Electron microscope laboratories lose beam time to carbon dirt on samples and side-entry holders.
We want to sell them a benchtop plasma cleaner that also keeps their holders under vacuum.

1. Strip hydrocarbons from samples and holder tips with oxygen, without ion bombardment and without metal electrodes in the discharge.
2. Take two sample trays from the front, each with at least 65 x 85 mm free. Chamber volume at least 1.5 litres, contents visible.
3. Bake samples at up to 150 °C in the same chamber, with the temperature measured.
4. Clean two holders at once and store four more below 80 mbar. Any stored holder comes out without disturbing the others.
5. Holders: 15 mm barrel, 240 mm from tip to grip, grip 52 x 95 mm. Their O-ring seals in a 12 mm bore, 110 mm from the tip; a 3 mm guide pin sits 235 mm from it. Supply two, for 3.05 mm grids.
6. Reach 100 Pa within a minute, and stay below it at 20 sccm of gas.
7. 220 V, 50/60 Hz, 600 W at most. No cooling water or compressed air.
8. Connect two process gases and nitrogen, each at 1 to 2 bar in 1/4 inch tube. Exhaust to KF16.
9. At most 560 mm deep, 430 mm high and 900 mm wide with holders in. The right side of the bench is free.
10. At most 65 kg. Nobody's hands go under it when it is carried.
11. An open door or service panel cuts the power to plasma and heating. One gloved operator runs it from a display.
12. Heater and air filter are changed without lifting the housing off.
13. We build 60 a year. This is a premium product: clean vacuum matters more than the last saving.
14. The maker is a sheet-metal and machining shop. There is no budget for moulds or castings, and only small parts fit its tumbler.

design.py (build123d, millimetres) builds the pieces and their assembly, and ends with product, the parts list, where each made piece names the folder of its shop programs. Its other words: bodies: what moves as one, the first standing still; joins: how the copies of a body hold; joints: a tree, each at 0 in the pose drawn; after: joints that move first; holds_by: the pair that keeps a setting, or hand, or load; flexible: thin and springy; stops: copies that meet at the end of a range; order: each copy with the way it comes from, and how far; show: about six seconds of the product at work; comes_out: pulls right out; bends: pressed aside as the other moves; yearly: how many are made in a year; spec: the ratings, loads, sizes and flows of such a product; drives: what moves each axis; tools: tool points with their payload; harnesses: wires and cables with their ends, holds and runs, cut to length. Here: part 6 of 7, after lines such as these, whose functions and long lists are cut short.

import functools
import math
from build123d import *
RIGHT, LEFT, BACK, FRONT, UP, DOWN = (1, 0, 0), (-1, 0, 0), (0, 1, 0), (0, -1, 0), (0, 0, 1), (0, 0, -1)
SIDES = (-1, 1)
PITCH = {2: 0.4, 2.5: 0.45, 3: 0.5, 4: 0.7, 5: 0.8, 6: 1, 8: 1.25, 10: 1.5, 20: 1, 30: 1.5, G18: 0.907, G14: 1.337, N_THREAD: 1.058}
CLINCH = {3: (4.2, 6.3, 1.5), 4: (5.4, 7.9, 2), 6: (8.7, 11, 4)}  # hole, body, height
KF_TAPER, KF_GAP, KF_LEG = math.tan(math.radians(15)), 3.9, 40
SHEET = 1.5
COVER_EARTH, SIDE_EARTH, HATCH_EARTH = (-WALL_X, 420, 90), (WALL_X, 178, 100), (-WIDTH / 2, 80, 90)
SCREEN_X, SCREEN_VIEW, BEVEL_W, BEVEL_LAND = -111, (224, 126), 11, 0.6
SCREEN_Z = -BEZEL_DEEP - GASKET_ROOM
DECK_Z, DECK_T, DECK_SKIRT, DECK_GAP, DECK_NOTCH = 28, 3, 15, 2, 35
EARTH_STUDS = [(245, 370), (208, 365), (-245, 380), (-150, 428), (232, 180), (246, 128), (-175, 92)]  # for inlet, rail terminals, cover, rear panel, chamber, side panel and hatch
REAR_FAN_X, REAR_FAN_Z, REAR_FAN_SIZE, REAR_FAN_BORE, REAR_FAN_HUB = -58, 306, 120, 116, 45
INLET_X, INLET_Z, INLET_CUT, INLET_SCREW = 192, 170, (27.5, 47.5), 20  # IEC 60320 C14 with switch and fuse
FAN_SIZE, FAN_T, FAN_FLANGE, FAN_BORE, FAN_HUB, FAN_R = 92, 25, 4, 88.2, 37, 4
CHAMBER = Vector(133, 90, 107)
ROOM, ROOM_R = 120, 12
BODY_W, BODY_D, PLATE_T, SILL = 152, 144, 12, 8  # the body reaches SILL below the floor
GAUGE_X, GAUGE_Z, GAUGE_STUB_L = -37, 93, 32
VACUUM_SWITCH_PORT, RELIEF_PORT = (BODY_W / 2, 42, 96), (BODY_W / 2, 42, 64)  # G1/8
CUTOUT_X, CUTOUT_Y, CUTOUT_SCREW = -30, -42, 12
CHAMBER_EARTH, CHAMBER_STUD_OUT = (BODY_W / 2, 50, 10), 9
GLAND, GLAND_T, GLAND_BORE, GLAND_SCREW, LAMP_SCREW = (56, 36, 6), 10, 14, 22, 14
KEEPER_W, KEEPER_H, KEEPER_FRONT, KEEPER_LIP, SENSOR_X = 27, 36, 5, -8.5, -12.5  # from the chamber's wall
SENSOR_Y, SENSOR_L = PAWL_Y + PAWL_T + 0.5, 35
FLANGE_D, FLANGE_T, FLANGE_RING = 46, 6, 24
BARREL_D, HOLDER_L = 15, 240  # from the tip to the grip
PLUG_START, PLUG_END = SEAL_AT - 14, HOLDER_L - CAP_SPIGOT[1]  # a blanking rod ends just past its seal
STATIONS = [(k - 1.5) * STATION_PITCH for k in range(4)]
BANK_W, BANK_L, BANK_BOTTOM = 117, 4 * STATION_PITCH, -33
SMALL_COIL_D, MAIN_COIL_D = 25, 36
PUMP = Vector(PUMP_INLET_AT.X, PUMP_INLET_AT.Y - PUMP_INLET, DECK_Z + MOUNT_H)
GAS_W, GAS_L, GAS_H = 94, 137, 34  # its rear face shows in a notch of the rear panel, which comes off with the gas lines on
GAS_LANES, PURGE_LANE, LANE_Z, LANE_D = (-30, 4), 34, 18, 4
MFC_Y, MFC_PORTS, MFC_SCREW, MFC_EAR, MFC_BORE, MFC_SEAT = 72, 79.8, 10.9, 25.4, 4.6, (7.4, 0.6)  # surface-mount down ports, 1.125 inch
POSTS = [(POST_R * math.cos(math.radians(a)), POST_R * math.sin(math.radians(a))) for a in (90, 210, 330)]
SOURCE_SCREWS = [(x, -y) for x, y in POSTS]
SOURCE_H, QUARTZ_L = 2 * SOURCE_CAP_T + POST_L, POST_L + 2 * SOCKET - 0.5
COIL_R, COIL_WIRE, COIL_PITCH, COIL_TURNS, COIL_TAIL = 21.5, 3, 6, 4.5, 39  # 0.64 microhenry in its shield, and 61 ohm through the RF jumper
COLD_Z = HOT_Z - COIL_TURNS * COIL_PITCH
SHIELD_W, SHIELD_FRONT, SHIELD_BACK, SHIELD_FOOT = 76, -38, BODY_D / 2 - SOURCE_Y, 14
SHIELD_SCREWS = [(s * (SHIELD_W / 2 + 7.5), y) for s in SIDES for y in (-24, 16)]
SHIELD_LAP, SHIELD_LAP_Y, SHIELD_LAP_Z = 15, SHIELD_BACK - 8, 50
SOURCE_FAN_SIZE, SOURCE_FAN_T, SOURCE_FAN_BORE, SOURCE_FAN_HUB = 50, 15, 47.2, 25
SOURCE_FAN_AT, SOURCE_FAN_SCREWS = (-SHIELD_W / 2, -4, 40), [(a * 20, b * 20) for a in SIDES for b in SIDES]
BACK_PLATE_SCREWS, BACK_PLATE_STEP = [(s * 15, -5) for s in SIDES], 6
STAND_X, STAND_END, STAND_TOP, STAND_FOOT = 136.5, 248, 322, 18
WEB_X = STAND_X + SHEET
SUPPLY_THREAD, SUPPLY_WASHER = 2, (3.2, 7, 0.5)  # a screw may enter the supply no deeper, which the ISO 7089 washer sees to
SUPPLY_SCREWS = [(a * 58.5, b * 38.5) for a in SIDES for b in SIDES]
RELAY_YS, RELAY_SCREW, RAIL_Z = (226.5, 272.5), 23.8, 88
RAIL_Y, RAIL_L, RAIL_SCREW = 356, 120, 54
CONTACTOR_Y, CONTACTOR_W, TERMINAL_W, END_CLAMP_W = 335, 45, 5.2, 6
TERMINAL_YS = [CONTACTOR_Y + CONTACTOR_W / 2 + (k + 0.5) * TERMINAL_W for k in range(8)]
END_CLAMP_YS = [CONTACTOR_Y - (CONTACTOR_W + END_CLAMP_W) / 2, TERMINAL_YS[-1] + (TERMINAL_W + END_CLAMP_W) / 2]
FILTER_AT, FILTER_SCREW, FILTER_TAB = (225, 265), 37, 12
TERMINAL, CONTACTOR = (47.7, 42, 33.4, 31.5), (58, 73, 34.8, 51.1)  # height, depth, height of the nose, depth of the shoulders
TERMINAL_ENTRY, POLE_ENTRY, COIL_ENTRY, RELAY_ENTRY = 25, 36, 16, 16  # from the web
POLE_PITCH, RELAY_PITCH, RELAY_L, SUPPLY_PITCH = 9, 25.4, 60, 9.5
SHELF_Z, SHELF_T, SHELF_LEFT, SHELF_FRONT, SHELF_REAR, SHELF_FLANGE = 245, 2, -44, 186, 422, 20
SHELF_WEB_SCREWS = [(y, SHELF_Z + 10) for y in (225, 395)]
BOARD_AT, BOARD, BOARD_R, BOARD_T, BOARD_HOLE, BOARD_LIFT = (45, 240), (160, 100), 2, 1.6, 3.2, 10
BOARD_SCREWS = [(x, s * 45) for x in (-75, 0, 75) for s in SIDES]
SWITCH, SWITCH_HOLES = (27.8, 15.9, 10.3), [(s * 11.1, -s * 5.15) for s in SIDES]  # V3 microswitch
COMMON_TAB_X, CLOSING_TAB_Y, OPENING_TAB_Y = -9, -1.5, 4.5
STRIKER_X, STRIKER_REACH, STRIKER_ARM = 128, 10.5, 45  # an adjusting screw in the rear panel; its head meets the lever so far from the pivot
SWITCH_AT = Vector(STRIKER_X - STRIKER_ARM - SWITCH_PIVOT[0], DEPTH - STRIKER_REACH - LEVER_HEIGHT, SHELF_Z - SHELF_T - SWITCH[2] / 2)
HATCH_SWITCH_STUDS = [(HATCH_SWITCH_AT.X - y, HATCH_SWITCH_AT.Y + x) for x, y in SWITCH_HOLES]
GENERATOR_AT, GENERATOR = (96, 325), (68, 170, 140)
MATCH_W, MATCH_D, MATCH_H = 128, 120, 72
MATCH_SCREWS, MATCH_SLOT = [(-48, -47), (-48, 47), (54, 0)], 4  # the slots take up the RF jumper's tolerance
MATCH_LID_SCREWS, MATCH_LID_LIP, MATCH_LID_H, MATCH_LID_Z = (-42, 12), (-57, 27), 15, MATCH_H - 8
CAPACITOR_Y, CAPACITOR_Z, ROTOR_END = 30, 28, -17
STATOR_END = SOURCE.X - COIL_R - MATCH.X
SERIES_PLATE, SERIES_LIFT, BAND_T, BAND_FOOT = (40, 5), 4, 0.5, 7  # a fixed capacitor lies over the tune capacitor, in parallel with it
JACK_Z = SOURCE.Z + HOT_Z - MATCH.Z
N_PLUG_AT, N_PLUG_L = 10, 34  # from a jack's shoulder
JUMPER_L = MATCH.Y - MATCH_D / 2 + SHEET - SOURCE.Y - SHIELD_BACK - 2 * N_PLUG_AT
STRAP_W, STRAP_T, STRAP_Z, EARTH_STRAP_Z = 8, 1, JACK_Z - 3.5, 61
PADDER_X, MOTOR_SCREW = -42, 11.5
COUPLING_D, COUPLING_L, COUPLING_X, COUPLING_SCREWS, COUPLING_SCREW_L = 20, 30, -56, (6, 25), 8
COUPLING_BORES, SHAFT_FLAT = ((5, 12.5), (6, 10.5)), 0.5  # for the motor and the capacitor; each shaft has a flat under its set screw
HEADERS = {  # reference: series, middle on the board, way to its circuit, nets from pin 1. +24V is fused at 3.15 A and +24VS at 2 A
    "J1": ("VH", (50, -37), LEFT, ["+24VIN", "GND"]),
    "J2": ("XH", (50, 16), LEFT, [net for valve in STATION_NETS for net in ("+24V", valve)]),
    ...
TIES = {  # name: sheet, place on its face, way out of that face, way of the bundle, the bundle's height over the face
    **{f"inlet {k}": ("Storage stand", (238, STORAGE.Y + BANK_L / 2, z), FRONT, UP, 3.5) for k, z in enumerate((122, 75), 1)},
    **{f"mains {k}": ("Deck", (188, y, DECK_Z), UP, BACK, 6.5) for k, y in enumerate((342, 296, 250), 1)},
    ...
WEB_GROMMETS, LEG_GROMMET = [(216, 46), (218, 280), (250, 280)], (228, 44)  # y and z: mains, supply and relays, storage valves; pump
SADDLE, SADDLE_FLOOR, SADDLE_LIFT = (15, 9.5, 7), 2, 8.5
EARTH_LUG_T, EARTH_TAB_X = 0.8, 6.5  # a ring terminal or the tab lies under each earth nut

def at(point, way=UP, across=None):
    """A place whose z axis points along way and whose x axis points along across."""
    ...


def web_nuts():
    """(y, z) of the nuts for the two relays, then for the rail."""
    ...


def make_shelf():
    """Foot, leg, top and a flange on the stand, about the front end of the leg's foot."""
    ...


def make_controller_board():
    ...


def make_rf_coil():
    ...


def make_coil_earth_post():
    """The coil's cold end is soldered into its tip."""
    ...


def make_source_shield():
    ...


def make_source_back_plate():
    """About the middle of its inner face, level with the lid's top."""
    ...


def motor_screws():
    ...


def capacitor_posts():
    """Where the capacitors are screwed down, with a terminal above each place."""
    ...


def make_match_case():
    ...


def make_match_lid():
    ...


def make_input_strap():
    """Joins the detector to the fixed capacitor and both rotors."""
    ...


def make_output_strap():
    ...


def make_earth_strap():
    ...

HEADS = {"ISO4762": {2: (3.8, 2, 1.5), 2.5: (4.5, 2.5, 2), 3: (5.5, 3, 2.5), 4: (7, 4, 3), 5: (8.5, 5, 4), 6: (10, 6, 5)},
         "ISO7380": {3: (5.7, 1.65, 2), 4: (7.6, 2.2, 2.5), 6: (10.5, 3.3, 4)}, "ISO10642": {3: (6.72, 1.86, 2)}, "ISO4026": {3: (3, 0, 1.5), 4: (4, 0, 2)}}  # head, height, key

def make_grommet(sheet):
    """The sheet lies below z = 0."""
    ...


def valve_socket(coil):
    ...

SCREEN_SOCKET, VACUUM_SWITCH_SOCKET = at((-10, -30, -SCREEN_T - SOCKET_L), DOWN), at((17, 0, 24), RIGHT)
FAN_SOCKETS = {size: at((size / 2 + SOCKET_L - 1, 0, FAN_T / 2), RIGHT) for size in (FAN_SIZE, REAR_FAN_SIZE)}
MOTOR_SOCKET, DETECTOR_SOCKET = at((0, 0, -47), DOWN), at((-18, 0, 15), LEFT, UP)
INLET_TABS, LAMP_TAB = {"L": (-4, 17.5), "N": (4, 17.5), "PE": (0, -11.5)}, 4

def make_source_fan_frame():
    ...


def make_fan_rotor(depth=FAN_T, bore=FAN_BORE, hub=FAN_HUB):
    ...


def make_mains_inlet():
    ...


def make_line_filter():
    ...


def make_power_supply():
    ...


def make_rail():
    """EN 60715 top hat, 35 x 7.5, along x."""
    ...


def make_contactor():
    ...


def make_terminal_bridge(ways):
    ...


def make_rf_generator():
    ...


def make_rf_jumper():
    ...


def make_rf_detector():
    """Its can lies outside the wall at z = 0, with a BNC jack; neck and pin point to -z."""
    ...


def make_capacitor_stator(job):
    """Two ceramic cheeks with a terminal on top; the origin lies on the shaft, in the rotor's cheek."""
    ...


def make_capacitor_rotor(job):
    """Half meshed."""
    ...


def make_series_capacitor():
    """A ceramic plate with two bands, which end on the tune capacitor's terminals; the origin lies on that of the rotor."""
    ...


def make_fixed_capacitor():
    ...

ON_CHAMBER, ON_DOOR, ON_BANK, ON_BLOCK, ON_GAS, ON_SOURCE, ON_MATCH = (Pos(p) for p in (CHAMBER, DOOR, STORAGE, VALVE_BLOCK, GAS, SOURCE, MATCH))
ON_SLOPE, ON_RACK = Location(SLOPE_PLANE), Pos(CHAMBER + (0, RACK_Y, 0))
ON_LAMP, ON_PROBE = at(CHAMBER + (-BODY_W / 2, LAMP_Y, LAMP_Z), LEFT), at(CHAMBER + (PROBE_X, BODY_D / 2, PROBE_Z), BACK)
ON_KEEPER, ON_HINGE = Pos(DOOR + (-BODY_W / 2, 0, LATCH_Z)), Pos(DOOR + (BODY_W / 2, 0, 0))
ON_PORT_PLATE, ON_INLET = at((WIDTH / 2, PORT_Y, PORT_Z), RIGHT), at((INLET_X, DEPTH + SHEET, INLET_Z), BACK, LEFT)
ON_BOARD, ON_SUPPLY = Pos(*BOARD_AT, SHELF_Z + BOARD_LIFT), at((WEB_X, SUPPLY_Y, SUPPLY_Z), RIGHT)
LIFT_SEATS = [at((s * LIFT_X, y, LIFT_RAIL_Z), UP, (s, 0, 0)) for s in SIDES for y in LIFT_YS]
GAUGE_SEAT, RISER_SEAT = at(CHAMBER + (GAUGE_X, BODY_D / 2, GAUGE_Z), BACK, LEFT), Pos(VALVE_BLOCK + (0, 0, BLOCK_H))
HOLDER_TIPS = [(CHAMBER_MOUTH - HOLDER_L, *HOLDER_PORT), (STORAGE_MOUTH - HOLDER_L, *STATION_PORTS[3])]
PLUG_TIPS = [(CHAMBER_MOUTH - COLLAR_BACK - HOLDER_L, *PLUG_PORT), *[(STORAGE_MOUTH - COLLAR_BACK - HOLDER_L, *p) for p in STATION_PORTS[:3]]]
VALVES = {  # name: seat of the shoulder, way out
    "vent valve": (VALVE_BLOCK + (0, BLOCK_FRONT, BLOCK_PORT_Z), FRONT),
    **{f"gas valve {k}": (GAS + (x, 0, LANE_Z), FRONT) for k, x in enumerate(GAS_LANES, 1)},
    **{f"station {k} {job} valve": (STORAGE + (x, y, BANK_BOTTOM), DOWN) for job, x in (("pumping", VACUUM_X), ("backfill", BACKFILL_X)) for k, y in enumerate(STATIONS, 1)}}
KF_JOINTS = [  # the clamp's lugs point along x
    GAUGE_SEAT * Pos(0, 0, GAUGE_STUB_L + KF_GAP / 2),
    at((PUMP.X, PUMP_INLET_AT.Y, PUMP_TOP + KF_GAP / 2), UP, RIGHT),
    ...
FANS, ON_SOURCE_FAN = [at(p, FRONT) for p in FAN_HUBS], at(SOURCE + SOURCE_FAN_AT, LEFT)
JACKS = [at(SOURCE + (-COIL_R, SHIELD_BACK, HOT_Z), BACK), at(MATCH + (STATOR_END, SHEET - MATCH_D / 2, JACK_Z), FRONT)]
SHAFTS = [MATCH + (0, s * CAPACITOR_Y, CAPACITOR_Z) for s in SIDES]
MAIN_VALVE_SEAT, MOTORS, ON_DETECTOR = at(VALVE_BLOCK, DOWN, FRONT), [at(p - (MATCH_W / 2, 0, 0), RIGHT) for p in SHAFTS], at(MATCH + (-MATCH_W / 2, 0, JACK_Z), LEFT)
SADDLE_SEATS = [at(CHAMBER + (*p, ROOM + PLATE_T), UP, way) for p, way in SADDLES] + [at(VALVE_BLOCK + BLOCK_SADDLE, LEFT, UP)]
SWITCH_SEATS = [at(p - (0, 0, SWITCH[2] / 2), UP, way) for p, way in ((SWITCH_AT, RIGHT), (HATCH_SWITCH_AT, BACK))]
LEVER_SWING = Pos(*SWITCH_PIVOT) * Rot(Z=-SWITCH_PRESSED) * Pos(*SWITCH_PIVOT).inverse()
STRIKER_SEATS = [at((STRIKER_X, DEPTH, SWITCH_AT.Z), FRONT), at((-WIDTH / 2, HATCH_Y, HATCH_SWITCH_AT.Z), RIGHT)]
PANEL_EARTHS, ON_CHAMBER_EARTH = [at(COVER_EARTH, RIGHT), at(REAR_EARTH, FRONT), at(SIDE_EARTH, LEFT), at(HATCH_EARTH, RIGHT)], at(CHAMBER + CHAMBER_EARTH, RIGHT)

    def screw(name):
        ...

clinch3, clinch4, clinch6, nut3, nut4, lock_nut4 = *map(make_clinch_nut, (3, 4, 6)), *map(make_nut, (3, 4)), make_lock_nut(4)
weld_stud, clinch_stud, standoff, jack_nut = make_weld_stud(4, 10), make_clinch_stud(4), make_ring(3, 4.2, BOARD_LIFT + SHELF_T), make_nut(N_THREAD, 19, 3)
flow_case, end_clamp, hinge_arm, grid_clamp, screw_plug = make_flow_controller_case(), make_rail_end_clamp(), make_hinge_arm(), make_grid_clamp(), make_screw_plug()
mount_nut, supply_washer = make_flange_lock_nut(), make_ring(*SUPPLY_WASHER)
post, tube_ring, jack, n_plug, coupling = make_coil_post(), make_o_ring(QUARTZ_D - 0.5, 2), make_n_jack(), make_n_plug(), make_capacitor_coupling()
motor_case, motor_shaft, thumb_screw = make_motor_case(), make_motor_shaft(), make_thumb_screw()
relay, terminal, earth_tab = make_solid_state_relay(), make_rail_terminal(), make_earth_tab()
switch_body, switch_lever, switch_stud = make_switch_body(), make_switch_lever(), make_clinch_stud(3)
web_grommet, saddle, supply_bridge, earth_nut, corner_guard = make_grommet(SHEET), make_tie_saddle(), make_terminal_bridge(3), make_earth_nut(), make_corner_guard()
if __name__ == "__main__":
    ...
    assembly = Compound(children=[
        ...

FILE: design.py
        *[ON_SOURCE * at((*p, z), way) * screw("Post screw") for z, way in ((0, DOWN), (SOURCE_H, UP)) for p in POSTS],  # Post screw
        *[ON_SOURCE * Pos(*p, FLANGE_T) * screw("Source screw") for p in SOURCE_SCREWS],  # Source screw
        ON_SOURCE * Pos(0, 0, COLD_Z) * make_rf_coil(),  # RF coil-1
        ON_SOURCE * make_source_shield(),  # Source shield-1
        *[ON_SOURCE * Pos(*p, SHEET) * screw("Shield screw") for p in SHIELD_SCREWS],  # Shield screw
        *[ON_SOURCE * Pos(*p, SOURCE_H + SHEET) * screw("Shield screw") for p in SOURCE_SCREWS],  # Shield screw
        *[ON_SOURCE * at((s * (SHIELD_W / 2 - SHEET), SHIELD_LAP_Y, SHIELD_LAP_Z), (-s, 0, 0)) * clinch3 for s in SIDES],  # Lap nut
        *[ON_SOURCE * at((s * (SHIELD_W / 2 + SHEET), SHIELD_LAP_Y, SHIELD_LAP_Z), (s, 0, 0)) * screw("Lap screw") for s in SIDES],  # Lap screw
        ON_SOURCE_FAN * make_source_fan_frame(),  # Source fan frame-1
        ON_SOURCE_FAN * make_fan_rotor(SOURCE_FAN_T, SOURCE_FAN_BORE, SOURCE_FAN_HUB),  # Source fan rotor-1
        *[ON_SOURCE_FAN * Pos(*p, SOURCE_FAN_T) * screw("Source fan screw") for p in SOURCE_FAN_SCREWS],  # Source fan screw
        *[ON_SOURCE_FAN * at((*p, -SHEET), DOWN) * clinch4 for p in SOURCE_FAN_SCREWS],  # Source fan nut
        ON_SOURCE * Pos(0, SHIELD_BACK) * make_source_back_plate(),  # Source back plate-1
        *[ON_SOURCE * at((x, SHIELD_BACK + SHEET, z), BACK) * screw("Back plate screw") for x, z in BACK_PLATE_SCREWS],  # Back plate screw
        ON_SOURCE * at((COIL_R, SHIELD_BACK, COLD_Z), FRONT) * make_coil_earth_post(),  # Coil earth post-1
        ON_SOURCE * at((COIL_R, SHIELD_BACK + SHEET, COLD_Z), BACK) * nut4,  # Earth post nut-1
        *[place * jack for place in JACKS],  # N jack
        *[place * Pos(0, 0, SHEET) * jack_nut for place in [*JACKS, ON_MATCH * at((-MATCH_W / 2, 0, JACK_Z), RIGHT)]],  # Jack nut
        JACKS[0] * Pos(0, 0, N_PLUG_AT) * make_rf_jumper(),  # RF jumper-1
        *[place * Pos(0, 0, N_PLUG_AT) * n_plug for place in JACKS],  # RF jumper plug

        # Matching network
        ON_MATCH * make_match_case(),  # Match case-1
        ON_MATCH * Pos(0, 0, MATCH_H) * make_match_lid(),  # Match lid-1
        *[ON_MATCH * at((x, s * (MATCH_D / 2 - SHEET), MATCH_LID_Z), (0, -s, 0)) * clinch3 for s in SIDES for x in MATCH_LID_SCREWS],  # Match lid nut
        *[ON_MATCH * at((x, s * (MATCH_D / 2 + SHEET), MATCH_LID_Z), (0, s, 0)) * screw("Match lid screw") for s in SIDES for x in MATCH_LID_SCREWS],  # Match lid screw
        *[ON_MATCH * Pos(*p, SHEET) * screw("Match screw") for p in MATCH_SCREWS],  # Match screw
        Pos(SHAFTS[0] + (ROTOR_END, 0, 0)) * make_capacitor_stator("Tune"),  # Tune capacitor stator-1
        Pos(SHAFTS[0] + (ROTOR_END, 0, 0)) * make_capacitor_rotor("Tune"),  # Tune capacitor rotor-1
        Pos(SHAFTS[1] + (ROTOR_END, 0, 0)) * make_capacitor_stator("Load"),  # Load capacitor stator-1
        Pos(SHAFTS[1] + (ROTOR_END, 0, 0)) * make_capacitor_rotor("Load"),  # Load capacitor rotor-1
        ON_MATCH * Pos(PADDER_X, 0, SHEET) * make_fixed_capacitor(),  # Fixed capacitor-1
        *[ON_MATCH * at((*p, 0), DOWN) * screw("Capacitor screw") for p in capacitor_posts()],  # Capacitor screw
        *[place * motor_case for place in MOTORS],  # Match motor case
        *[place * motor_shaft for place in MOTORS],  # Match motor shaft
        *[ON_MATCH * at((SHEET - MATCH_W / 2, *p), RIGHT) * screw("Motor screw") for p in motor_screws()],  # Motor screw
        *[at(p + (COUPLING_X, 0, 0), RIGHT) * coupling for p in SHAFTS],  # Capacitor coupling
        *[Pos(p + (COUPLING_X + x, 0, d / 2 - SHAFT_FLAT + COUPLING_SCREW_L)) * screw("Coupling set screw") for p in SHAFTS for x, (d, _) in zip(COUPLING_SCREWS, COUPLING_BORES)],  # Coupling set screw
        ON_DETECTOR * make_rf_detector(),  # RF detector-1
        ON_MATCH * Pos(ROTOR_END, 0, STRAP_Z) * make_input_strap(),  # Input strap-1
        ON_MATCH * Pos(STATOR_END, -CAPACITOR_Y, STRAP_Z) * make_output_strap(),  # Output strap-1
        ON_MATCH * Pos(STATOR_END, CAPACITOR_Y, STRAP_Z) * make_earth_strap(),  # Earth strap-1
        ON_MATCH * Pos(ROTOR_END, -CAPACITOR_Y, STRAP_Z + STRAP_T) * make_series_capacitor(),  # Series capacitor-1
        *[ON_MATCH * Pos(*p, STRAP_Z + STRAP_T + BAND_T) * screw("Strap screw") for p in capacitor_posts()[:2]],  # Strap screw
        *[ON_MATCH * Pos(*p, STRAP_Z + STRAP_T) * screw("Strap screw") for p in capacitor_posts()[2:]],  # Strap screw
        ON_MATCH * at((STATOR_END, MATCH_D / 2, EARTH_STRAP_Z), BACK) * screw("Strap screw"),  # Strap screw-6
        ON_MATCH * at((STATOR_END, MATCH_D / 2 - SHEET - STRAP_T, EARTH_STRAP_Z), FRONT) * nut3,  # Strap nut-1

        # Electrics
        Pos(SHELF_LEFT, SHELF_FRONT, DECK_Z) * make_shelf(),  # Shelf-1
        *[at((STAND_X - SHELF_T, *p), LEFT) * clinch4 for p in SHELF_WEB_SCREWS],  # Shelf nut
        *[ON_MATCH * at((*p, -SHELF_T), DOWN) * clinch4 for p in MATCH_SCREWS],  # Shelf nut
        *[at((WEB_X, *p), RIGHT) * screw("Shelf screw") for p in SHELF_WEB_SCREWS],  # Shelf screw
        *[place * switch_body for place in SWITCH_SEATS],  # Panel interlock switch
        *[place * LEVER_SWING * switch_lever for place in SWITCH_SEATS],  # Panel interlock lever
        *[at(SWITCH_AT + (*p, SWITCH[2] / 2 + SHELF_T), DOWN) * switch_stud for p in SWITCH_HOLES],  # Switch stud
        *[Pos(*p, DECK_Z - DECK_T) * switch_stud for p in HATCH_SWITCH_STUDS],  # Switch stud
        *[at(SWITCH_AT + (*p, -SWITCH[2] / 2), DOWN) * nut3 for p in SWITCH_HOLES],  # Switch nut
        *[Pos(*p, DECK_Z + SWITCH[2]) * nut3 for p in HATCH_SWITCH_STUDS],  # Switch nut
        *[place * clinch4 for place in STRIKER_SEATS],  # Striker nut
        *[place * Pos(0, 0, CLINCH[4][2]) * nut4 for place in STRIKER_SEATS],  # Striker lock nut
        *[place * Pos(0, 0, STRIKER_REACH - HEADS["ISO7380"][4][1]) * screw("Interlock striker") for place in STRIKER_SEATS],  # Interlock striker
        ON_BOARD * make_controller_board(),  # Controller board-1
        *[ON_BOARD * Pos(*p, -BOARD_LIFT - SHELF_T) * standoff for p in BOARD_SCREWS],  # Board standoff
        *[ON_BOARD * Pos(*p, BOARD_T) * screw("Board screw") for p in BOARD_SCREWS],  # Board screw
        Pos(*GENERATOR_AT, DECK_Z) * make_rf_generator(),  # RF generator-1
        ON_INLET * make_mains_inlet(),  # Mains inlet-1
        *[ON_INLET * Pos(s * INLET_SCREW, 0, 3) * screw("Inlet screw") for s in SIDES],  # Inlet screw
        *[ON_INLET * at((s * INLET_SCREW, 0, -SHEET), DOWN) * clinch3 for s in SIDES],  # Inlet nut
        Pos(*FILTER_AT, DECK_Z) * make_line_filter(),  # Line filter-1
        ON_SUPPLY * make_power_supply(),  # Power supply-1
        *[ON_SUPPLY * at((*p, -SHEET), DOWN) * supply_washer for p in SUPPLY_SCREWS],  # Supply washer
        *[ON_SUPPLY * at((*p, -SHEET - SUPPLY_WASHER[2]), DOWN) * screw("Supply screw") for p in SUPPLY_SCREWS],  # Supply screw
        *[at((STAND_X, *p), LEFT) * clinch4 for p in web_nuts()],  # Web nut
        *[at((WEB_X, y, RAIL_Z), RIGHT) * relay for y in RELAY_YS],  # Solid state relay
        *[at((WEB_X + 3, *p), RIGHT) * screw("Relay screw") for p in web_nuts()[:4]],  # Relay screw
        at((WEB_X, RAIL_Y, RAIL_Z), RIGHT) * make_rail(),  # DIN rail-1
        *[at((WEB_X + 1, *p), RIGHT) * screw("Rail screw") for p in web_nuts()[4:]],  # Rail screw
        at((WEB_X, CONTACTOR_Y, RAIL_Z), RIGHT) * make_contactor(),  # Interlock contactor-1
        *[at((WEB_X, y, RAIL_Z), RIGHT) * terminal for y in TERMINAL_YS],  # Rail terminal
        *[at((WEB_X, y, RAIL_Z), RIGHT) * end_clamp for y in END_CLAMP_YS],  # Rail end clamp
        *[at((WEB_X + 7.5 + TERMINAL[1], TERMINAL_YS[k], RAIL_Z), RIGHT) * supply_bridge for k in (1, 4)],  # Supply bridge
        at((WEB_X + 7.5 + TERMINAL[1], TERMINAL_YS[6] + TERMINAL_W / 2, RAIL_Z), RIGHT) * make_terminal_bridge(2),  # Earth bridge-1
        *[at((WEB_X, *p), RIGHT) * web_grommet for p in WEB_GROMMETS],  # Web grommet
        at((SHELF_LEFT, *LEG_GROMMET), LEFT) * make_grommet(SHELF_T),  # Leg grommet-1
        *[place * saddle for place in SADDLE_SEATS],  # Tie saddle
        *[place * Pos(0, 0, SADDLE_FLOOR) * screw("Saddle screw") for place in SADDLE_SEATS],  # Saddle screw
    ])


# ---- Wiring, and the pin orders of gauge, flow controllers, generator and motors

def end(copy, by, place, **more):
    """The wires leave along the z axis of place, and their row runs along its x axis."""
    plane = Plane(place)
    return {"on": copy, "by": by, "at": plane.origin, "out": plane.z_dir, "row": plane.x_dir, **more}


def headers(*refs):
    return {ref: {"board": "Controller board-1", "ref": ref} for ref in refs}


def valve_end(k):
    return end(f"Valve coil-{k}", "JST XH 2", at(*list(VALVES.values())[k - 1]) * valve_socket(SMALL_COIL_D), keyed="numbered sleeves")


def rail_end(copy, entry, y, height, way, **more):
    return end(copy, "ferrule", at((WEB_X + entry, y, RAIL_Z + way[2] * height / 2), way, BACK), **more)


def terminal_end(k, way):
    """Terminals 1 to 3 are bridged for live, 4 to 6 for neutral, 7 and 8 for earth."""
    return rail_end(f"Rail terminal-{k}", TERMINAL_ENTRY, TERMINAL_YS[k - 1], TERMINAL[0], way)


def pole_end(k, way):
    return rail_end("Interlock contactor-1", POLE_ENTRY, CONTACTOR_Y + (k - 2) * POLE_PITCH, CONTACTOR[0], way)


def relay_end(k, way):
    return rail_end(f"Solid state relay-{k}", RELAY_ENTRY, RELAY_YS[k - 1], RELAY_L, way, pitch=RELAY_PITCH)


def supply_end(middle):
    return end("Power supply-1", "ferrule", ON_SUPPLY * at((78, middle * SUPPLY_PITCH, 13), RIGHT), pitch=SUPPLY_PITCH)


def filter_end(way):
    return end("Line filter-1", "spade 6.3", at((FILTER_AT[0], FILTER_AT[1] + 31 * way[1], DECK_Z + 20), way), pitch=2 * FILTER_TAB)


def switch_ends(k):
    tabs = {"switch in": at((COMMON_TAB_X, -SWITCH[1] / 2 - 1, SWITCH[2] / 2), FRONT, UP), "switch out": at((SWITCH[0] / 2 + 1, CLOSING_TAB_Y, SWITCH[2] / 2), RIGHT, UP)}
    return {name: end(f"Panel interlock switch-{k}", "spade 4.8", SWITCH_SEATS[k - 1] * tab) for name, tab in tabs.items()}


def deck_ring(k, way):
    return end(f"Earth stud-{k}", "ring M4", at((*EARTH_STUDS[k - 1], DECK_Z), way, UP))


def fork(place, along):
    return {"at": place, "along": along}

def saddle_ties(*numbers):
    seats = {k: Plane(SADDLE_SEATS[k - 1]).offset(SADDLE_LIFT) for k in numbers}
    return {f"saddle {k}": {"tie": f"Tie saddle-{k}", "at": seat.origin, "along": seat.x_dir} for k, seat in seats.items()}


def covered(cover, *via):
    return {"via": list(via), "cover": cover}


def through_web(k, way):
    return [(STAND_X + way[0] * x, *WEB_GROMMETS[k - 1]) for x in (-7, 7)]


def harness(name, ends, runs, wires=(), cables=(), holds=None):
    stops = [stop for run in runs for stop in (run["via"] if isinstance(run, dict) else run) if isinstance(stop, str)]
    ties = {stop: {"tie": f"{sheet}-1", "at": Vector(place) + Vector(out) * lift, "along": along} for stop, (sheet, place, out, along, lift) in TIES.items() if stop in stops}
    return {"name": name, "after": "Storage tube-1", "ends": ends, "holds": {**ties, **(holds or {})}, "runs": runs, "wires": list(wires), "cables": list(cables)}


def link(name, net, wire, amps, start, finish, *via):
    return harness(name, {"a": start, "b": finish}, [["a", *via, "b"]], [[net, "a.1", "b.1", wire, amps]])


def from_header(ref, first, to, size, colours, amps, to_first=1):
    """Wires from successive pins of a header to successive pins of an end."""
    return [[HEADERS[ref][3][first + k - 1], f"{ref}.{first + k}", f"{to}.{to_first + k}", f"{size} {colour}", amps] for k, colour in enumerate(colours)]


def header_cable(kind, d, ref, first, to, cores, amps):
    """cores are the pin at the far end and the colour, from the header's pin first onward."""
    return {"kind": kind, "d": d, "from": ref, "to": to, "cores": [[HEADERS[ref][3][first + k - 1], str(first + k), str(pin), colour, amps] for k, (pin, colour) in enumerate(cores)]}


LIVE, SWITCHED, NEUTRAL, EARTH, BOND = "0.75 mm2 brown", "0.75 mm2 black", "0.75 mm2 blue", "0.75 mm2 green-yellow", "1.5 mm2 green-yellow"
COIL_PAIR, SUPPLY_PAIR = ("red", "white"), ("red", "black")
GENERATOR_FACE = Vector(GENERATOR_AT[0], GENERATOR_AT[1] - GENERATOR[1] / 2, DECK_Z)
CUTOUT_TABS = [at(CHAMBER + (CUTOUT_X, CUTOUT_Y + s * 5, ROOM + PLATE_T + 13)) for s in SIDES]

MAINS_HARNESSES = [
    harness("Inlet lead",
            {"inlet": end("Mains inlet-1", "spade 4.8", ON_INLET * at((0, INLET_TABS["L"][1], -25), DOWN), pitch=2 * INLET_TABS["N"][0]),
             "inlet earth": end("Mains inlet-1", "spade 4.8", ON_INLET * at((*INLET_TABS["PE"], -25), DOWN)), "filter": filter_end(BACK),
             "stud": deck_ring(1, BACK), "bond stud": deck_ring(2, BACK), "T8": terminal_end(8, UP)},
            [["inlet", 145, (200, 378, 188), (230, 388, 170), "inlet 1"], ["inlet earth", 140, (203, 372, 160), (235, 385, 155), "inlet 1"], ["T8", 105, (195, 402, 140), "inlet 1"],
             ["inlet 1", 49, "inlet 2", 125, (230, 380, 52), "filter"], ["inlet 2", 70, (243, 408, 45), "stud"], ["inlet 2", 80, (215, 402, 42), "bond stud"]],
            [["L_IN", "inlet.1", "filter.1", LIVE, 2.3], ["N_IN", "inlet.2", "filter.2", NEUTRAL, 2.3], ["PE", "inlet earth.1", "stud.1", BOND], ["PE", "bond stud.1", "T8.1", BOND]]),
    link("Cover bond", "PE", BOND, 0, deck_ring(3, BACK), end("Cover earth stud-1", "ring M4", at(Vector(COVER_EARTH) + RIGHT, DOWN, RIGHT)), 85, (-245, 410, 40)),
    link("Rear panel bond", "PE", BOND, 0, deck_ring(4, LEFT), end("Earth tab-1", "spade 6.3", PANEL_EARTHS[1] * Pos(-EARTH_TAB_X, 0, 5)), 130, (-205, 415, 38), (-232, 405, 48)),
    link("Chamber bond", "PE", BOND, 0, deck_ring(5, FRONT), end("Chamber earth stud-1", "ring M4", at(CHAMBER + CHAMBER_EARTH, DOWN, RIGHT)), 100, (226, 146, 45)),
    link("Side panel bond", "PE", BOND, 0, deck_ring(6, BACK), end("Cover earth stud-3", "ring M4", at(Vector(SIDE_EARTH) + LEFT, DOWN, LEFT)), 95, (248, 167, 40)),
    link("Hatch bond", "PE", BOND, 0, deck_ring(7, FRONT), end("Earth tab-2", "spade 6.3", PANEL_EARTHS[3] * Pos(-EARTH_TAB_X, 0, 5)), 140, (-170, 60, 42), (-180, 72, 78)),
    link("Generator link", "L", LIVE, 0.8, terminal_end(1, UP), pole_end(3, UP), 33, (169, 350, 129)),
    link("Lamp link", "L", LIVE, 0.7, terminal_end(2, UP), pole_end(2, UP), 53, (175, 350, 135)),
    link("Lamp neutral link", "N", NEUTRAL, 0.7, terminal_end(4, UP), pole_end(1, UP), 85, (182, 350, 140)),
    harness("Supply lead", {"live": terminal_end(3, UP), "neutral": terminal_end(6, UP), "earth": terminal_end(7, UP), "supply": supply_end(-2)},
            [["live", 45, "fork"], ["neutral", 36, "fork"], ["earth", 34, "fork"], ["fork", 49, (152, 402, 166), "supply"]],
            [["L", "live.1", "supply.1", LIVE, 0.6], ["N", "neutral.1", "supply.2", NEUTRAL, 0.6], ["PE", "earth.1", "supply.3", EARTH]],
            holds={"fork": fork((152, 398, 146), UP)}),
    harness("Mains loom",
            {**{f"T{k}": terminal_end(k, DOWN) for k in range(2, 9)}, **{f"pole {k}": pole_end(k, DOWN) for k in (1, 2, 3)},
             "pump relay": relay_end(1, DOWN), "lamp relay": relay_end(2, DOWN), "filter": filter_end(FRONT),
             "generator": end("RF generator-1", "pluggable 5.08 3", at(GENERATOR_FACE + (0, -4, 36), FRONT)),
             "pump": end("Scroll pump-1", "Mini-Fit 3", at(PUMP + (25, 110, 172), RIGHT)),
             "cutout in": end("Thermal cutout-1", "spade 6.3", CUTOUT_TABS[1]), "cutout out": end("Thermal cutout-1", "spade 6.3", CUTOUT_TABS[0]),
             "lamp": end("Lamp base-1", "spade 4.8", ON_LAMP * Pos(0, 0, GLAND_T + 17), pitch=2 * LAMP_TAB)},
            [["T2", 52, "mains 1"], ["T3", 56, "mains 1"], ["T4", 60, "mains 1"], ["T5", 65, "mains 1"], ["T6", 70, "mains 1"], ["T7", 75, "mains 1"], ["T8", 80, "mains 1"],
             covered("spiral", "mains 1", 48, "mains 2", 48, "mains 3"), ["pole 1", 46, "mains 2"], ["pole 2", 75, "mains 2"], ["pole 3", 65, "mains 2"],
             ["lamp relay", 70, (165, 275, 34), "mains 2"], ["pump relay", 60, (168, 232, 34), "mains 3"], ["filter", 80, (208, 208, 44), "mains 3"],
             ["mains 3", 105, (172, 212, 38), *through_web(1, LEFT), "fork"], ["fork", 53, (100, 205, 60), "generator"], ["fork", 41, "pump 1"],
             covered("sleeve", "pump 1", 105, (44, 216, 52), "pump 2", 110, (SHELF_LEFT + 8, *LEG_GROMMET), (SHELF_LEFT - 6, *LEG_GROMMET), "pump 3", 95, "pump 4",
                     150, (-50, 405, 70), "pump 5", 135, (-70, 385, 220), "pump"),
             ["mains 3", 120, (195, 222, 65), "lamp 1"], covered("sleeve", "lamp 1", 100, "lamp 2", 135, (215, 208, 245), (200, 185, 250), "saddle 1", 105, (190, 75, 248), "saddle 2"),
             ["saddle 2", 85, "saddle 3"], ["saddle 2", 75, (115, 56, 276), "cutout in"], ["cutout out", 60, (92, 50, 274), "saddle 3"],
             ["saddle 3", 110, (20, 72, 242), (3, 80, 220), "lamp"]],
            [["L", "filter.1", "T2.1", LIVE, 2.3], ["N", "filter.2", "T6.1", NEUTRAL, 2.3],
             ["L", "T3.1", "pump relay.2", LIVE, 0.6], ["PUMP_L", "pump relay.1", "pump.1", SWITCHED, 0.6], ["N", "T4.1", "pump.2", NEUTRAL, 0.6], ["PE", "T7.1", "pump.3", EARTH],
             ["RF_L", "pole 3.1", "generator.1", SWITCHED, 0.8], ["N", "T5.1", "generator.2", NEUTRAL, 0.8], ["PE", "T8.1", "generator.3", EARTH],
             ["HEAT_L", "pole 2.1", "lamp relay.2", SWITCHED, 0.7], ["CUTOUT_L", "lamp relay.1", "cutout in.1", f"{SWITCHED} silicone", 0.7],
             ["LAMP_L", "cutout out.1", "lamp.1", f"{SWITCHED} silicone", 0.7], ["LAMP_N", "pole 1.1", "lamp.2", f"{NEUTRAL} silicone", 0.7]],
            holds={"fork": fork((120, *WEB_GROMMETS[0]), RIGHT), **saddle_ties(1, 2, 3)})]

CONTROL_HARNESSES = [
    harness("Supply and relays",
            {**headers("J1", "J3"), "supply": supply_end(1.5), "pump relay": relay_end(1, UP), "lamp relay": relay_end(2, UP),
             "contactor": rail_end("Interlock contactor-1", COIL_ENTRY, CONTACTOR_Y, CONTACTOR[0], UP, pitch=POLE_PITCH),
             "vacuum": end("Vacuum switch-1", "JST XH 2", ON_CHAMBER * at(VACUUM_SWITCH_PORT, RIGHT) * VACUUM_SWITCH_SOCKET), **switch_ends(1)},
            [["J1", 39, "board fork"], ["J3", 37, "board fork"], ["board fork", 23, "web fork"],
             ["web fork", 80, (152, 245, 297), "supply 1", 90, "supply 2", 135, (146, 405, 260), (150, 400, 210), "supply"],
             ["web fork", 50, (155, 208, 265), "relay 1", 85, "relay fork", 60, "relay 2", 65, "relay 3", 50, "contactor"],
             covered("sleeve", "relay 1", 145, (165, 208, 205), (205, 192, 195), "vacuum"),
             ["relay fork", 50, (156, 214, 138), "pump relay"], ["relay 2", 50, (152, 265, 138), "lamp relay"],
             covered("sleeve", "supply 2", 125, (150, 398, 272), (165, 414, 255), (158, 428, 240), "interlock"),
             ["interlock", 85, (155, 436, 200), (158, 434, 228), "switch out"], ["interlock", 130, (125, 426, 195), (92, 385, 215), "switch in"]],
            [["+24VIN", "J1.1", "supply.2", "AWG18 red", 4], ["GND", "J1.2", "supply.1", "AWG18 black", 4], *from_header("J3", 1, "pump relay", "AWG24", COIL_PAIR, 0.012),
             *from_header("J3", 3, "lamp relay", "AWG24", COIL_PAIR, 0.012), *from_header("J3", 5, "vacuum", "AWG22", ["orange"], 0.1),
             ["EVACUATED", "vacuum.2", "switch in.1", "AWG22 orange", 0.1], ["GUARDS_SHUT", "switch out.1", "contactor.1", "AWG22 orange", 0.1],
             *from_header("J3", 6, "contactor", "AWG22", ["white"], 0.1, 2)],
            holds={"board fork": fork((124, *WEB_GROMMETS[1]), RIGHT), "web fork": fork((146, *WEB_GROMMETS[1]), RIGHT), "relay fork": fork((148, 206, 160), UP)}),
    harness("Storage valves", {**headers("J2"), **{f"V{k}": valve_end(k) for k in range(4, 12)}},
            [["J2", 70, (103, 254, 286), through_web(3, RIGHT)[0], "fork"], ["fork", 70, (165, 222, 252), "V4"], ["fork", 100, (195, 235, 252), "V8"],
             ["fork", 55, (168, 258, 255), "V5"], ["fork", 85, (195, 256, 255), "V9"], ["fork", 55, (154, 268, 276), "station 3", 60, "station 4"],
             ["station 3", 65, (165, 316, 255), "V6"], ["station 3", 100, (190, 312, 250), "V10"], ["station 4", 65, (165, 370, 255), "V7"], ["station 4", 100, (190, 366, 250), "V11"]],
            [wire for station in range(4) for row in (0, 1) for wire in from_header("J2", 4 * station + 2 * row + 1, f"V{4 + station + 4 * row}", "AWG24", COIL_PAIR, 0.17)],
            holds={"fork": fork((146, *WEB_GROMMETS[2]), RIGHT)}),
    harness("Chamber loom",
            {**headers("J4", "J5", "J6"), **{f"V{k}": valve_end(k) for k in (1, 2, 3)},
             "pumping valve": end("Pumping valve coil-1", "JST XH 2", MAIN_VALVE_SEAT * valve_socket(MAIN_COIL_D)), "fan": end("Fan frame-1", "JST XH 2", FANS[0] * FAN_SOCKETS[FAN_SIZE]),
             "sensor": end("Door interlock sensor-1", "lead", ON_KEEPER * at((SENSOR_X, SENSOR_Y + SENSOR_L, 0), BACK)),
             "cores": {"by": "strip", "at": (-8, 76, 60), "along": UP}, **switch_ends(2)},  # the sensor's output goes by way of the hatch's switch
            [["J4", 90, (15, 185, 288), "fork"], ["J5", 75, (2, 185, 286), "fork"], ["J6", 60, (-8, 186, 280), "fork"],
             covered("spiral", "fork", 75, "post 1", 95, "post 2"), ["post 2", 85, (-25, 215, 68), "gas fork"], ["gas fork", 37, "V2"], ["gas fork", 37, "V3"],
             covered("spiral", "post 2", 100, (-25, 190, 45), "front 1", 73, "front 2"), ["front 1", 60, (0, 135, 38), "pumping valve"],
             ["front 2", 44, "cores"], ["cores", 56, "saddle 4"], ["saddle 4", 110, (2, 60, 135), (18, 30, 132), "V1"], ["saddle 4", 110, (0, 78, 148), (28, 74, 158), "sensor"],
             ["front 2", 115, (-40, 70, 31), "hatch 1", 100, "hatch 2"], ["hatch 2", 37, "switch in"], ["hatch 2", 110, (-212, 140, 33), (-228, 175, 33), "switch out"],
             ["front 2", 100, (-35, 52, 31), "intake fan", 80, (-112, 25, 60), "fan"]],
            [*from_header("J4", 1, "V2", "AWG24", COIL_PAIR, 0.17), *from_header("J4", 3, "V3", "AWG24", COIL_PAIR, 0.17), *from_header("J4", 5, "V1", "AWG24", COIL_PAIR, 0.17),
             *from_header("J4", 7, "pumping valve", "AWG24", COIL_PAIR, 0.5), *from_header("J6", 1, "fan", "AWG24", SUPPLY_PAIR, 0.12),
             ["+24V", "J5.3", "cores.1", "0.25 mm2 brown", 0.11], ["LATCHED", "cores.2", "switch in.1", "0.25 mm2 black", 0.11], ["GND", "J5.1", "cores.3", "0.25 mm2 blue", 0.01],
             ["DOOR", "switch out.1", "J5.2", "AWG22 orange", 0.11]],
            [{"kind": "3x0.25 cable", "d": 3.3, "from": "cores", "to": "sensor",
              "cores": [["+24V", "1", "1", "brown", 0.11], ["LATCHED", "2", "2", "black", 0.11], ["GND", "3", "3", "blue", 0.01]]}],
            {"fork": fork((-12, 172, 250), UP), "gas fork": fork((-3, 245, 63), BACK), **saddle_ties(4)}),
    harness("Match loom",
            {**headers("J11", "J12", "J13"), **{f"motor {k}": end(f"Match motor case-{k}", "JST PH 8", place * MOTOR_SOCKET) for k, place in enumerate(MOTORS, 1)},
             "detector": end("RF detector-1", "JST PH 4", ON_DETECTOR * DETECTOR_SOCKET), "fan": end("Exhaust fan frame-1", "JST XH 2", FANS[1] * FAN_SOCKETS[REAR_FAN_SIZE])},
            [["J11", 70, (-28, 282, 290), "fork"], ["J12", 41, (-20, 290, 282), "fork"], ["J13", 70, (-5, 289, 290), "fork"], ["fork", 26, "match 1"],
             ["J11", 100, (-22, 290, 302), "detector"], ["match 1", 85, (-55, 322, 250), (-70, 327, 265), "motor 1"],
             ["match 1", 55, "match 2", 55, "exhaust fan", 110, (-8, 421.5, 262), (25, 432, 275), "fan"], ["match 2", 90, (-55, 380, 250), (-70, 387, 265), "motor 2"]],
            [*[wire for k in (1, 2) for wire in from_header("J13", 5 * k - 4, f"motor {k}", "AWG26", ("black", "green", "blue", "red"), 0.67)
               + from_header("J11", 4 * k - 3, f"motor {k}", "AWG26", ("orange", "yellow", "grey", "white"), 0.02, 5)],
             *from_header("J11", 9, "detector", "AWG26", ("black", "violet", "black", "brown"), 0.001), *from_header("J12", 1, "fan", "AWG24", SUPPLY_PAIR, 0.2)],
            holds={"fork": fork((-26, 296, 266), UP)}),
    harness("Transmitter cables",
            {**headers("J14"), **{f"P{k}": end(f"Pressure transmitter-{k}", "M12 4", ON_BANK * at((-BANK_W - 52, y, 0), LEFT), keyed="numbered sleeves") for k, y in enumerate(STATIONS, 1)}},
            [["J14", 49, "fork"], ["fork", 105, (15, 245, 335), "P1"], ["fork", 70, (20, 283, 330), "P2"], ["fork", 110, (12, 315, 338), "P3"], ["fork", 105, (0, 288, 316), "transmitter", 85, (20, 385, 335), "P4"]],
            cables=[header_cable("2x0.14 cable", 3.2, "J14", 2 * k - 1, f"P{k}", ((1, "brown"), (3, "blue")), 0.02) for k in (1, 2, 3, 4)],
            holds={"fork": fork((35, 283, 300), LEFT)}),
    harness("Flow controller cables",
            {**headers("J10"), **{f"flow {k}": end(f"Flow controller case-{k}", "D-sub 9", ON_GAS * at((x, MFC_Y, GAS_H + 126), UP, FRONT), keyed="numbered sleeves")
                                  for k, x in enumerate(GAS_LANES, 1)}},
            [covered("braid", "J10", 115, (-40, 262, 290), "flow", 100, (-38, 300, 200), "fork"), ["fork", 65, (-18, 370, 236), "flow 1"], ["fork", 70, (12, 370, 236), "flow 2"]],
            [[HEADERS["J10"][3][5 * k + n], f"J10.{5 * k + n + 1}", f"flow {k + 1}.{pin}", f"AWG26 {colour}", 0.15]
             for k in (0, 1) for n, (pin, colour) in enumerate(((3, "red"), (6, "yellow"), (4, "black"), (2, "green"), (7, "grey")))],
            holds={"fork": fork((-5, 340, 222), BACK)}),
    harness("Gauge cable", {**headers("J9"), "head": end("Pirani gauge-1", "D-sub 9", GAUGE_SEAT * Pos(0, 0, GAUGE_STUB_L + KF_GAP + 85), keyed="sockets, where the generator's has pins")},
            [["J9", 125, (-42, 243, 294), "gauge", 140, (-26, 267, 196), "gauge head", 145, (55, 320, 222), (78, 342, 205), "head"]],
            cables=[header_cable("4x0.14 screened cable", 3.5, "J9", 1, "head", ((3, "red"), (4, "black"), (5, "green"), (8, "white")), 0.04)]),
    harness("Generator cable", {**headers("J8"), "port": end("RF generator-1", "D-sub 9", at(GENERATOR_FACE + (0, -6, 70), FRONT), keyed="pins")},
            [["J8", 120, (-45, 224, 292), "serial", 260, (-25, 235, 150), (30, 200, 105), (72, 178, 98), "port"]],
            cables=[header_cable("3x0.14 screened cable", 3.2, "J8", 1, "port", ((3, "red"), (2, "white"), (5, "black")), 0.005)]),
    harness("RF cable", {"output": end("RF generator-1", "BNC", at(GENERATOR_FACE + (0, -14, 105), FRONT, UP), exit=LEFT),
                         "detector": end("RF detector-1", "BNC", ON_DETECTOR * Pos(0, 0, 44), exit=DOWN)},
            [["output", 300, (30, 225, 133), (-40, 305, 135), (-52, 352, 175), "coax", 69, "detector"]],
            cables=[{"kind": "RG-400 coax", "d": 5, "from": "output", "to": "detector", "amps": 1.4}]),
    harness("Thermocouple lead", {"J15": {**headers("J15")["J15"], "by": "screw"}, "tip": end("Thermocouple-1", "lead", ON_PROBE * Pos(0, 0, 45))},
            [covered("twisted", "J15", 110, (58, 174, 250), "probe", 140, (55, 238, 205), (95, 230, 176), "tip")],
            from_header("J15", 1, "tip", "AWG24 PTFE", ("white", "green"), 0)),
    harness("Source fan lead", {**headers("J16"), "fan": end("Source fan frame-1", "lead", ON_SOURCE_FAN * at((SOURCE_FAN_SIZE / 2, 0, SOURCE_FAN_T / 2), RIGHT))},
            [covered("twisted", "J16", 85, (68, 182, 284), "fan")], from_header("J16", 1, "fan", "AWG24", SUPPLY_PAIR, 0.08)),
    harness("Screen cable", {**headers("J7"), "screen": end("Touchscreen case-1", "JST PH 4", ON_SLOPE * Pos(SCREEN_X, 0, SCREEN_Z) * SCREEN_SOCKET)},
            [covered("braid", "J7", 90, (-24, 191, 282), (-29, 175, 255), "display", 145, (-45, 118, 248), (-95, 95, 257), "screen")],  # unplugged through the hatch, with the cover in its place
            from_header("J7", 1, "screen", "AWG26", ("red", "black", "green", "white"), 0.25))]


# ---- The product

ALLOY, SHEET_ALLOY, STEEL, STAINLESS = "aluminium 6061-T6", "aluminium 5052-H32", "steel DC01", "stainless steel 304"
WHITE = "#ecebe6 paint"


def made(material, finish, *names, **more):
    return {name: {"folder": name.lower().replace(" ", "_"), "material": material, "finish": finish, **more} for name in names}


def unit(name, material, finish, grams, *threads):
    return {"bought": name, "material": material, "finish": finish, "grams": grams, **({"threads": list(threads)} if threads else {})}


def thread(male, d, start, end, pitch=None):
    """start and end are points, or heights on the z axis."""
    start, end = ([*p] if isinstance(p, tuple) else [0, 0, p] for p in (start, end))
    return {"male": male, "d": d, "pitch": pitch or PITCH[d], "from": start, "to": end}


def o_ring(size):
    return {"bought": f"ORING {size}", "material": "rubber FKM", "finish": "black rubber"}


def cord_ring(line, cord):
    length = 2 * (line[0] + line[1]) - (8 - 2 * math.pi) * line[2]
    return unit(f"FKM O-ring, 60 Shore A, cord {cord}, {length:.0f} round", "rubber FKM", "black rubber", round(length * cord ** 2 * 0.00145, 1))


def some(name, first, last=None):
    """Copies 1 to first, or first to last."""
    return [f"{name}-{k}" for k in (range(first, last + 1) if last else range(1, first + 1))]


def put(what, way=None, travel=30):
    names = [what] if isinstance(what, str) else what
    return {"put": names, **({"from": [round(v, 6) for v in way], "travel": travel} if way else {})}


def lead(what, *moves):
    """Several straight moves, from the place outward."""
    return {**put(what), "path": [list(move) for move in moves]}


def group(name, *steps):
    return {"group": name, "steps": list(steps)}


def both_sides(name, each, way, first=1, travel=20):
    """The first copies come from the side opposite to way, the others from way."""
    return [put(some(name, first + k * each, first + (k + 1) * each - 1), Vector(way) * s, travel) for k, s in enumerate(SIDES)]


def flange_steps(k, way, travel):
    """A tube is welded into flange k, which is then screwed down on its O-ring."""
    return [group(f"port {k}", put(f"Port flange-{k}"), put(FLANGE_TUBES[k - 1], way, 10), put(f"Flange O-ring-{k}", -Vector(way), 5)),
            put(f"@port {k}", way, travel), put(some("Flange screw", 4 * k - 3, 4 * k), way, travel)]


def ring_step(k, way):
    return put([f"Centering ring-{k}", f"Centering ring seal-{k}"], way, 15)


def clamp_steps(k):
    side = KF_JOINTS[k - 1].y_axis.direction * 20
    return [lead(f"KF clamp half-{k}", side), lead(f"KF clamp nut half-{k}", -side)]


def valve_steps(first, last, way):
    return [put(some("Valve O-ring", first, last), way, 10), *[put([f"Valve coil-{k}", f"Valve plunger-{k}"], way, 20) for k in range(first, last + 1)]]


def fan_steps(k, name):
    return [put([f"{name} frame-1", f"{name} rotor-1"], FRONT), put(some("Fan screw", 4 * k - 3, 4 * k), BACK),
            *[lead(some("Fan nut", 4 * k - 2 + s, 4 * k - 1 + s), (0, -11, 0), (25 * s, 0, 0), (0, -30, 0)) for s in SIDES]]


def valved(joint, valve):
    return {"open": {joint: valve[6]}, "shut": {joint: 0}}


def joined(how, host, guests):
    return [[guest, host, how] for guest in guests]


FLANGE_TUBES = ["Chamber holder sleeve-1", "Chamber collar sleeve-1", *some("Storage collar sleeve", 3), "Storage holder sleeve-1", "Gauge stub-1", "Foreline riser-1"]
KF_ENDS = [("Gauge stub-1", "Pirani gauge-1"), ("Scroll pump-1", "KF elbow-1"), ("KF elbow-1", "Foreline hose-1"), ("Foreline hose-1", "KF elbow-2"),
           ("KF elbow-2", "Foreline riser-1"), ("Scroll pump-1", "KF elbow-3"), ("KF elbow-3", "Exhaust hose-1"), ("Exhaust hose-1", "Exhaust bulkhead-1")]
CORNER_CAPS = ["Left corner cap-1", "Right corner cap-1", *some("Rear corner cap", 2)]
RODS = {  # name: tip, length in the sleeve, sleeve, copies with the one that stops on the sleeve first
    **{name: (HOLDER_TIPS[k - 1], HOLDER_L, sleeve, [f"Holder grip-{k}", f"Holder rod-{k}", f"Guide pin-{k}", f"Grid washer-{k}", f"Grid clamp-{k}", f"Grid screw-{k}", f"Rod O-ring-{k}"])
       for k, name, sleeve in ((1, "chamber holder", FLANGE_TUBES[0]), (2, "stored holder", FLANGE_TUBES[5]))},
    **{f"blanking rod {k}": (Vector(tip) + (PLUG_START, 0, 0), HOLDER_L - PLUG_START, FLANGE_TUBES[k], [f"Blanking cap-{k}", f"Blanking rod-{k}", f"Rod O-ring-{k + 2}"]) for k, tip in enumerate(PLUG_TIPS, 1)}}
VALVE_BLOCKS = ["Valve block-1", *["Gas block-1"] * 2, *["Storage block-1"] * 8]
CAPACITORS, FAN_NAMES, TRAYS = ("tune capacitor", "load capacitor"), ("intake fan", "exhaust fan"), ("lower tray", "upper tray")
LEVERS, EYES = ("interlock lever", "hatch lever"), {f"lifting eye {k}": Plane(seat) for k, seat in enumerate(LIFT_SEATS, 1)}
VENTING = ["vent valve", "station 1 backfill valve", "station 4 backfill valve"]
LOADING = {"lower tray": 70, "upper tray": 50, "chamber holder": 170, "stored holder": 140, "blanking rod 2": 80}
RUNNING = [name for name in VALVES if "gas" in name or "pumping" in name]

SCREEN_UNIT = "open-frame touchscreen 10.1 inch, 1024 x 600, serial, 24 V 6 W"
LAMP_UNIT = "single-ended quartz halogen heating lamp 220 V 150 W, 10 x 130, ceramic flange"
PROBE_UNIT = "surface thermocouple K, formed spring sheath 1 x 110, compression gland M8x1 with O-ring groove, PTFE leads"
FAN_UNIT = "axial fan 92 x 92 x 25 with a JST XH header, 24 V 2.9 W, 87 m3/h"
EXHAUST_FAN_UNIT = "axial fan 120 x 120 x 25 with a JST XH header, 24 V 4.8 W, 160 m3/h"
SOURCE_FAN_UNIT = "axial fan 50 x 50 x 15 with leads, 24 V 1.9 W, 21 m3/h"
MAIN_VALVE_UNIT = "screw-in vacuum solenoid valve M30x1.5, orifice 8, spring shut, FKM tip, 24 V 12 W"
VALVE_UNIT = "screw-in vacuum solenoid valve M20x1, orifice 3, spring shut, FKM tip, 24 V 4 W"
FLOW_UNIT = "surface mount mass flow controller 1.125, ports 79.8, 0.1 slm"
MOUNT_UNIT = "rubber buffer mount 20 x 20 M6, stud 18 mm and tapped hole"
RING_UNIT, CLAMP_UNIT = "centering ring KF16, stainless with FKM O-ring", "two-jaw vacuum clamp for KF16 flanges, swing bolt"
JUMPER_UNIT = f"RG-393 coax jumper, N plug to N plug, {JUMPER_L:.0f} long"
SWITCH_UNIT = "lever microswitch V3, long lever 50 mm, 5 A 250 V"
# For loads of 4.6 to 0.38 ohm. With the fixed capacitors the shunt is 740 to 2680 pF, and the series arm 170 to 300 pF, of which the coil
# needs 250 to 190; unlit, it puts 1.8 kV peak on that arm
CAPACITOR_UNITS = {
    "Tune": "air variable capacitor 20 to 150 pF, 2.5 kV, ceramic cheeks", "Load": "air variable capacitor 60 to 2000 pF, 250 V, ceramic cheeks"}
CAPACITOR_THREADS = [thread(False, 3, (x, 0, z - CAPACITOR_Z), (x, 0, z + deep - CAPACITOR_Z)) for x in (0, STATOR_END - ROTOR_END) for z, deep in ((SHEET, 8), (STRAP_Z, -8))]
MOTOR_UNIT = "NEMA 11 stepper motor with absolute sine-cosine encoder, 28 x 42, shaft 5 with flat, 0.06 N m, 0.67 A"

# Supplies:
#   220 V 2.3 A   inlet (fuse T4A, two-pole switch), line filter, rail terminals; from there
#                 power supply; relay 1 and scroll pump (0.6 A); interlock contactor, and behind it
#                 RF generator (0.8 A) and relay 2, thermal cutout and heating lamp (0.7 A)
#   24 V 6.5 A    power supply to controller; from the controller twelve valves (0.5 A and 11 x 0.17 A), three fans,
#                 two match motors with encoders, two flow controllers, touchscreen, both relays, Pirani gauge,
#                 four transmitters, and the contactor's coil in series with the door's sensor, the hatch's switch, the chamber's vacuum switch
#                 and the rear panel's switch; the cover comes off only after that panel, and the side panel only after the cover
#   13.56 MHz     100 W from the generator by coax to detector, match, RF jumper and coil, back through the shields
#   Earth         inlet to stud 1 on the deck; stud 2 to the rail terminals, for supply, pump and generator;
#                 studs 3 to 7 to cover, rear panel, chamber, side panel and hatch
product = {
    "name": "Benchtop plasma cleaner with holder storage",
    "yearly": 60,
    "pieces": {
        **made(STEEL, WHITE, "Cover wall", "Cover roof", "Side panel", "Seam strip", "Front seam strip", "Service hatch", "Cover lug", "Rear panel"),
        **made("mild steel S235", WHITE, "Left corner cap", "Right corner cap", "Rear corner cap"),
        **made("mild steel S235", "zinc steel", "Lifting eye"),
        **made(STEEL, "zinc steel", "Deck", "Corner guard", "Storage stand", "Chamber bracket", "Fan bracket", "Screen clamp"),
        **made(STEEL, "#dededa paint", "Port plate"),
        **made(SHEET_ALLOY, "#d0d0d0 paint", "Fascia"),
        **made(ALLOY, "#d0d0d0 paint", "Window plate"),
        **made(ALLOY, "polished aluminium", "Screen bezel"),
        **made("foam", "black foam", "Screen gasket", "Intake collar"),
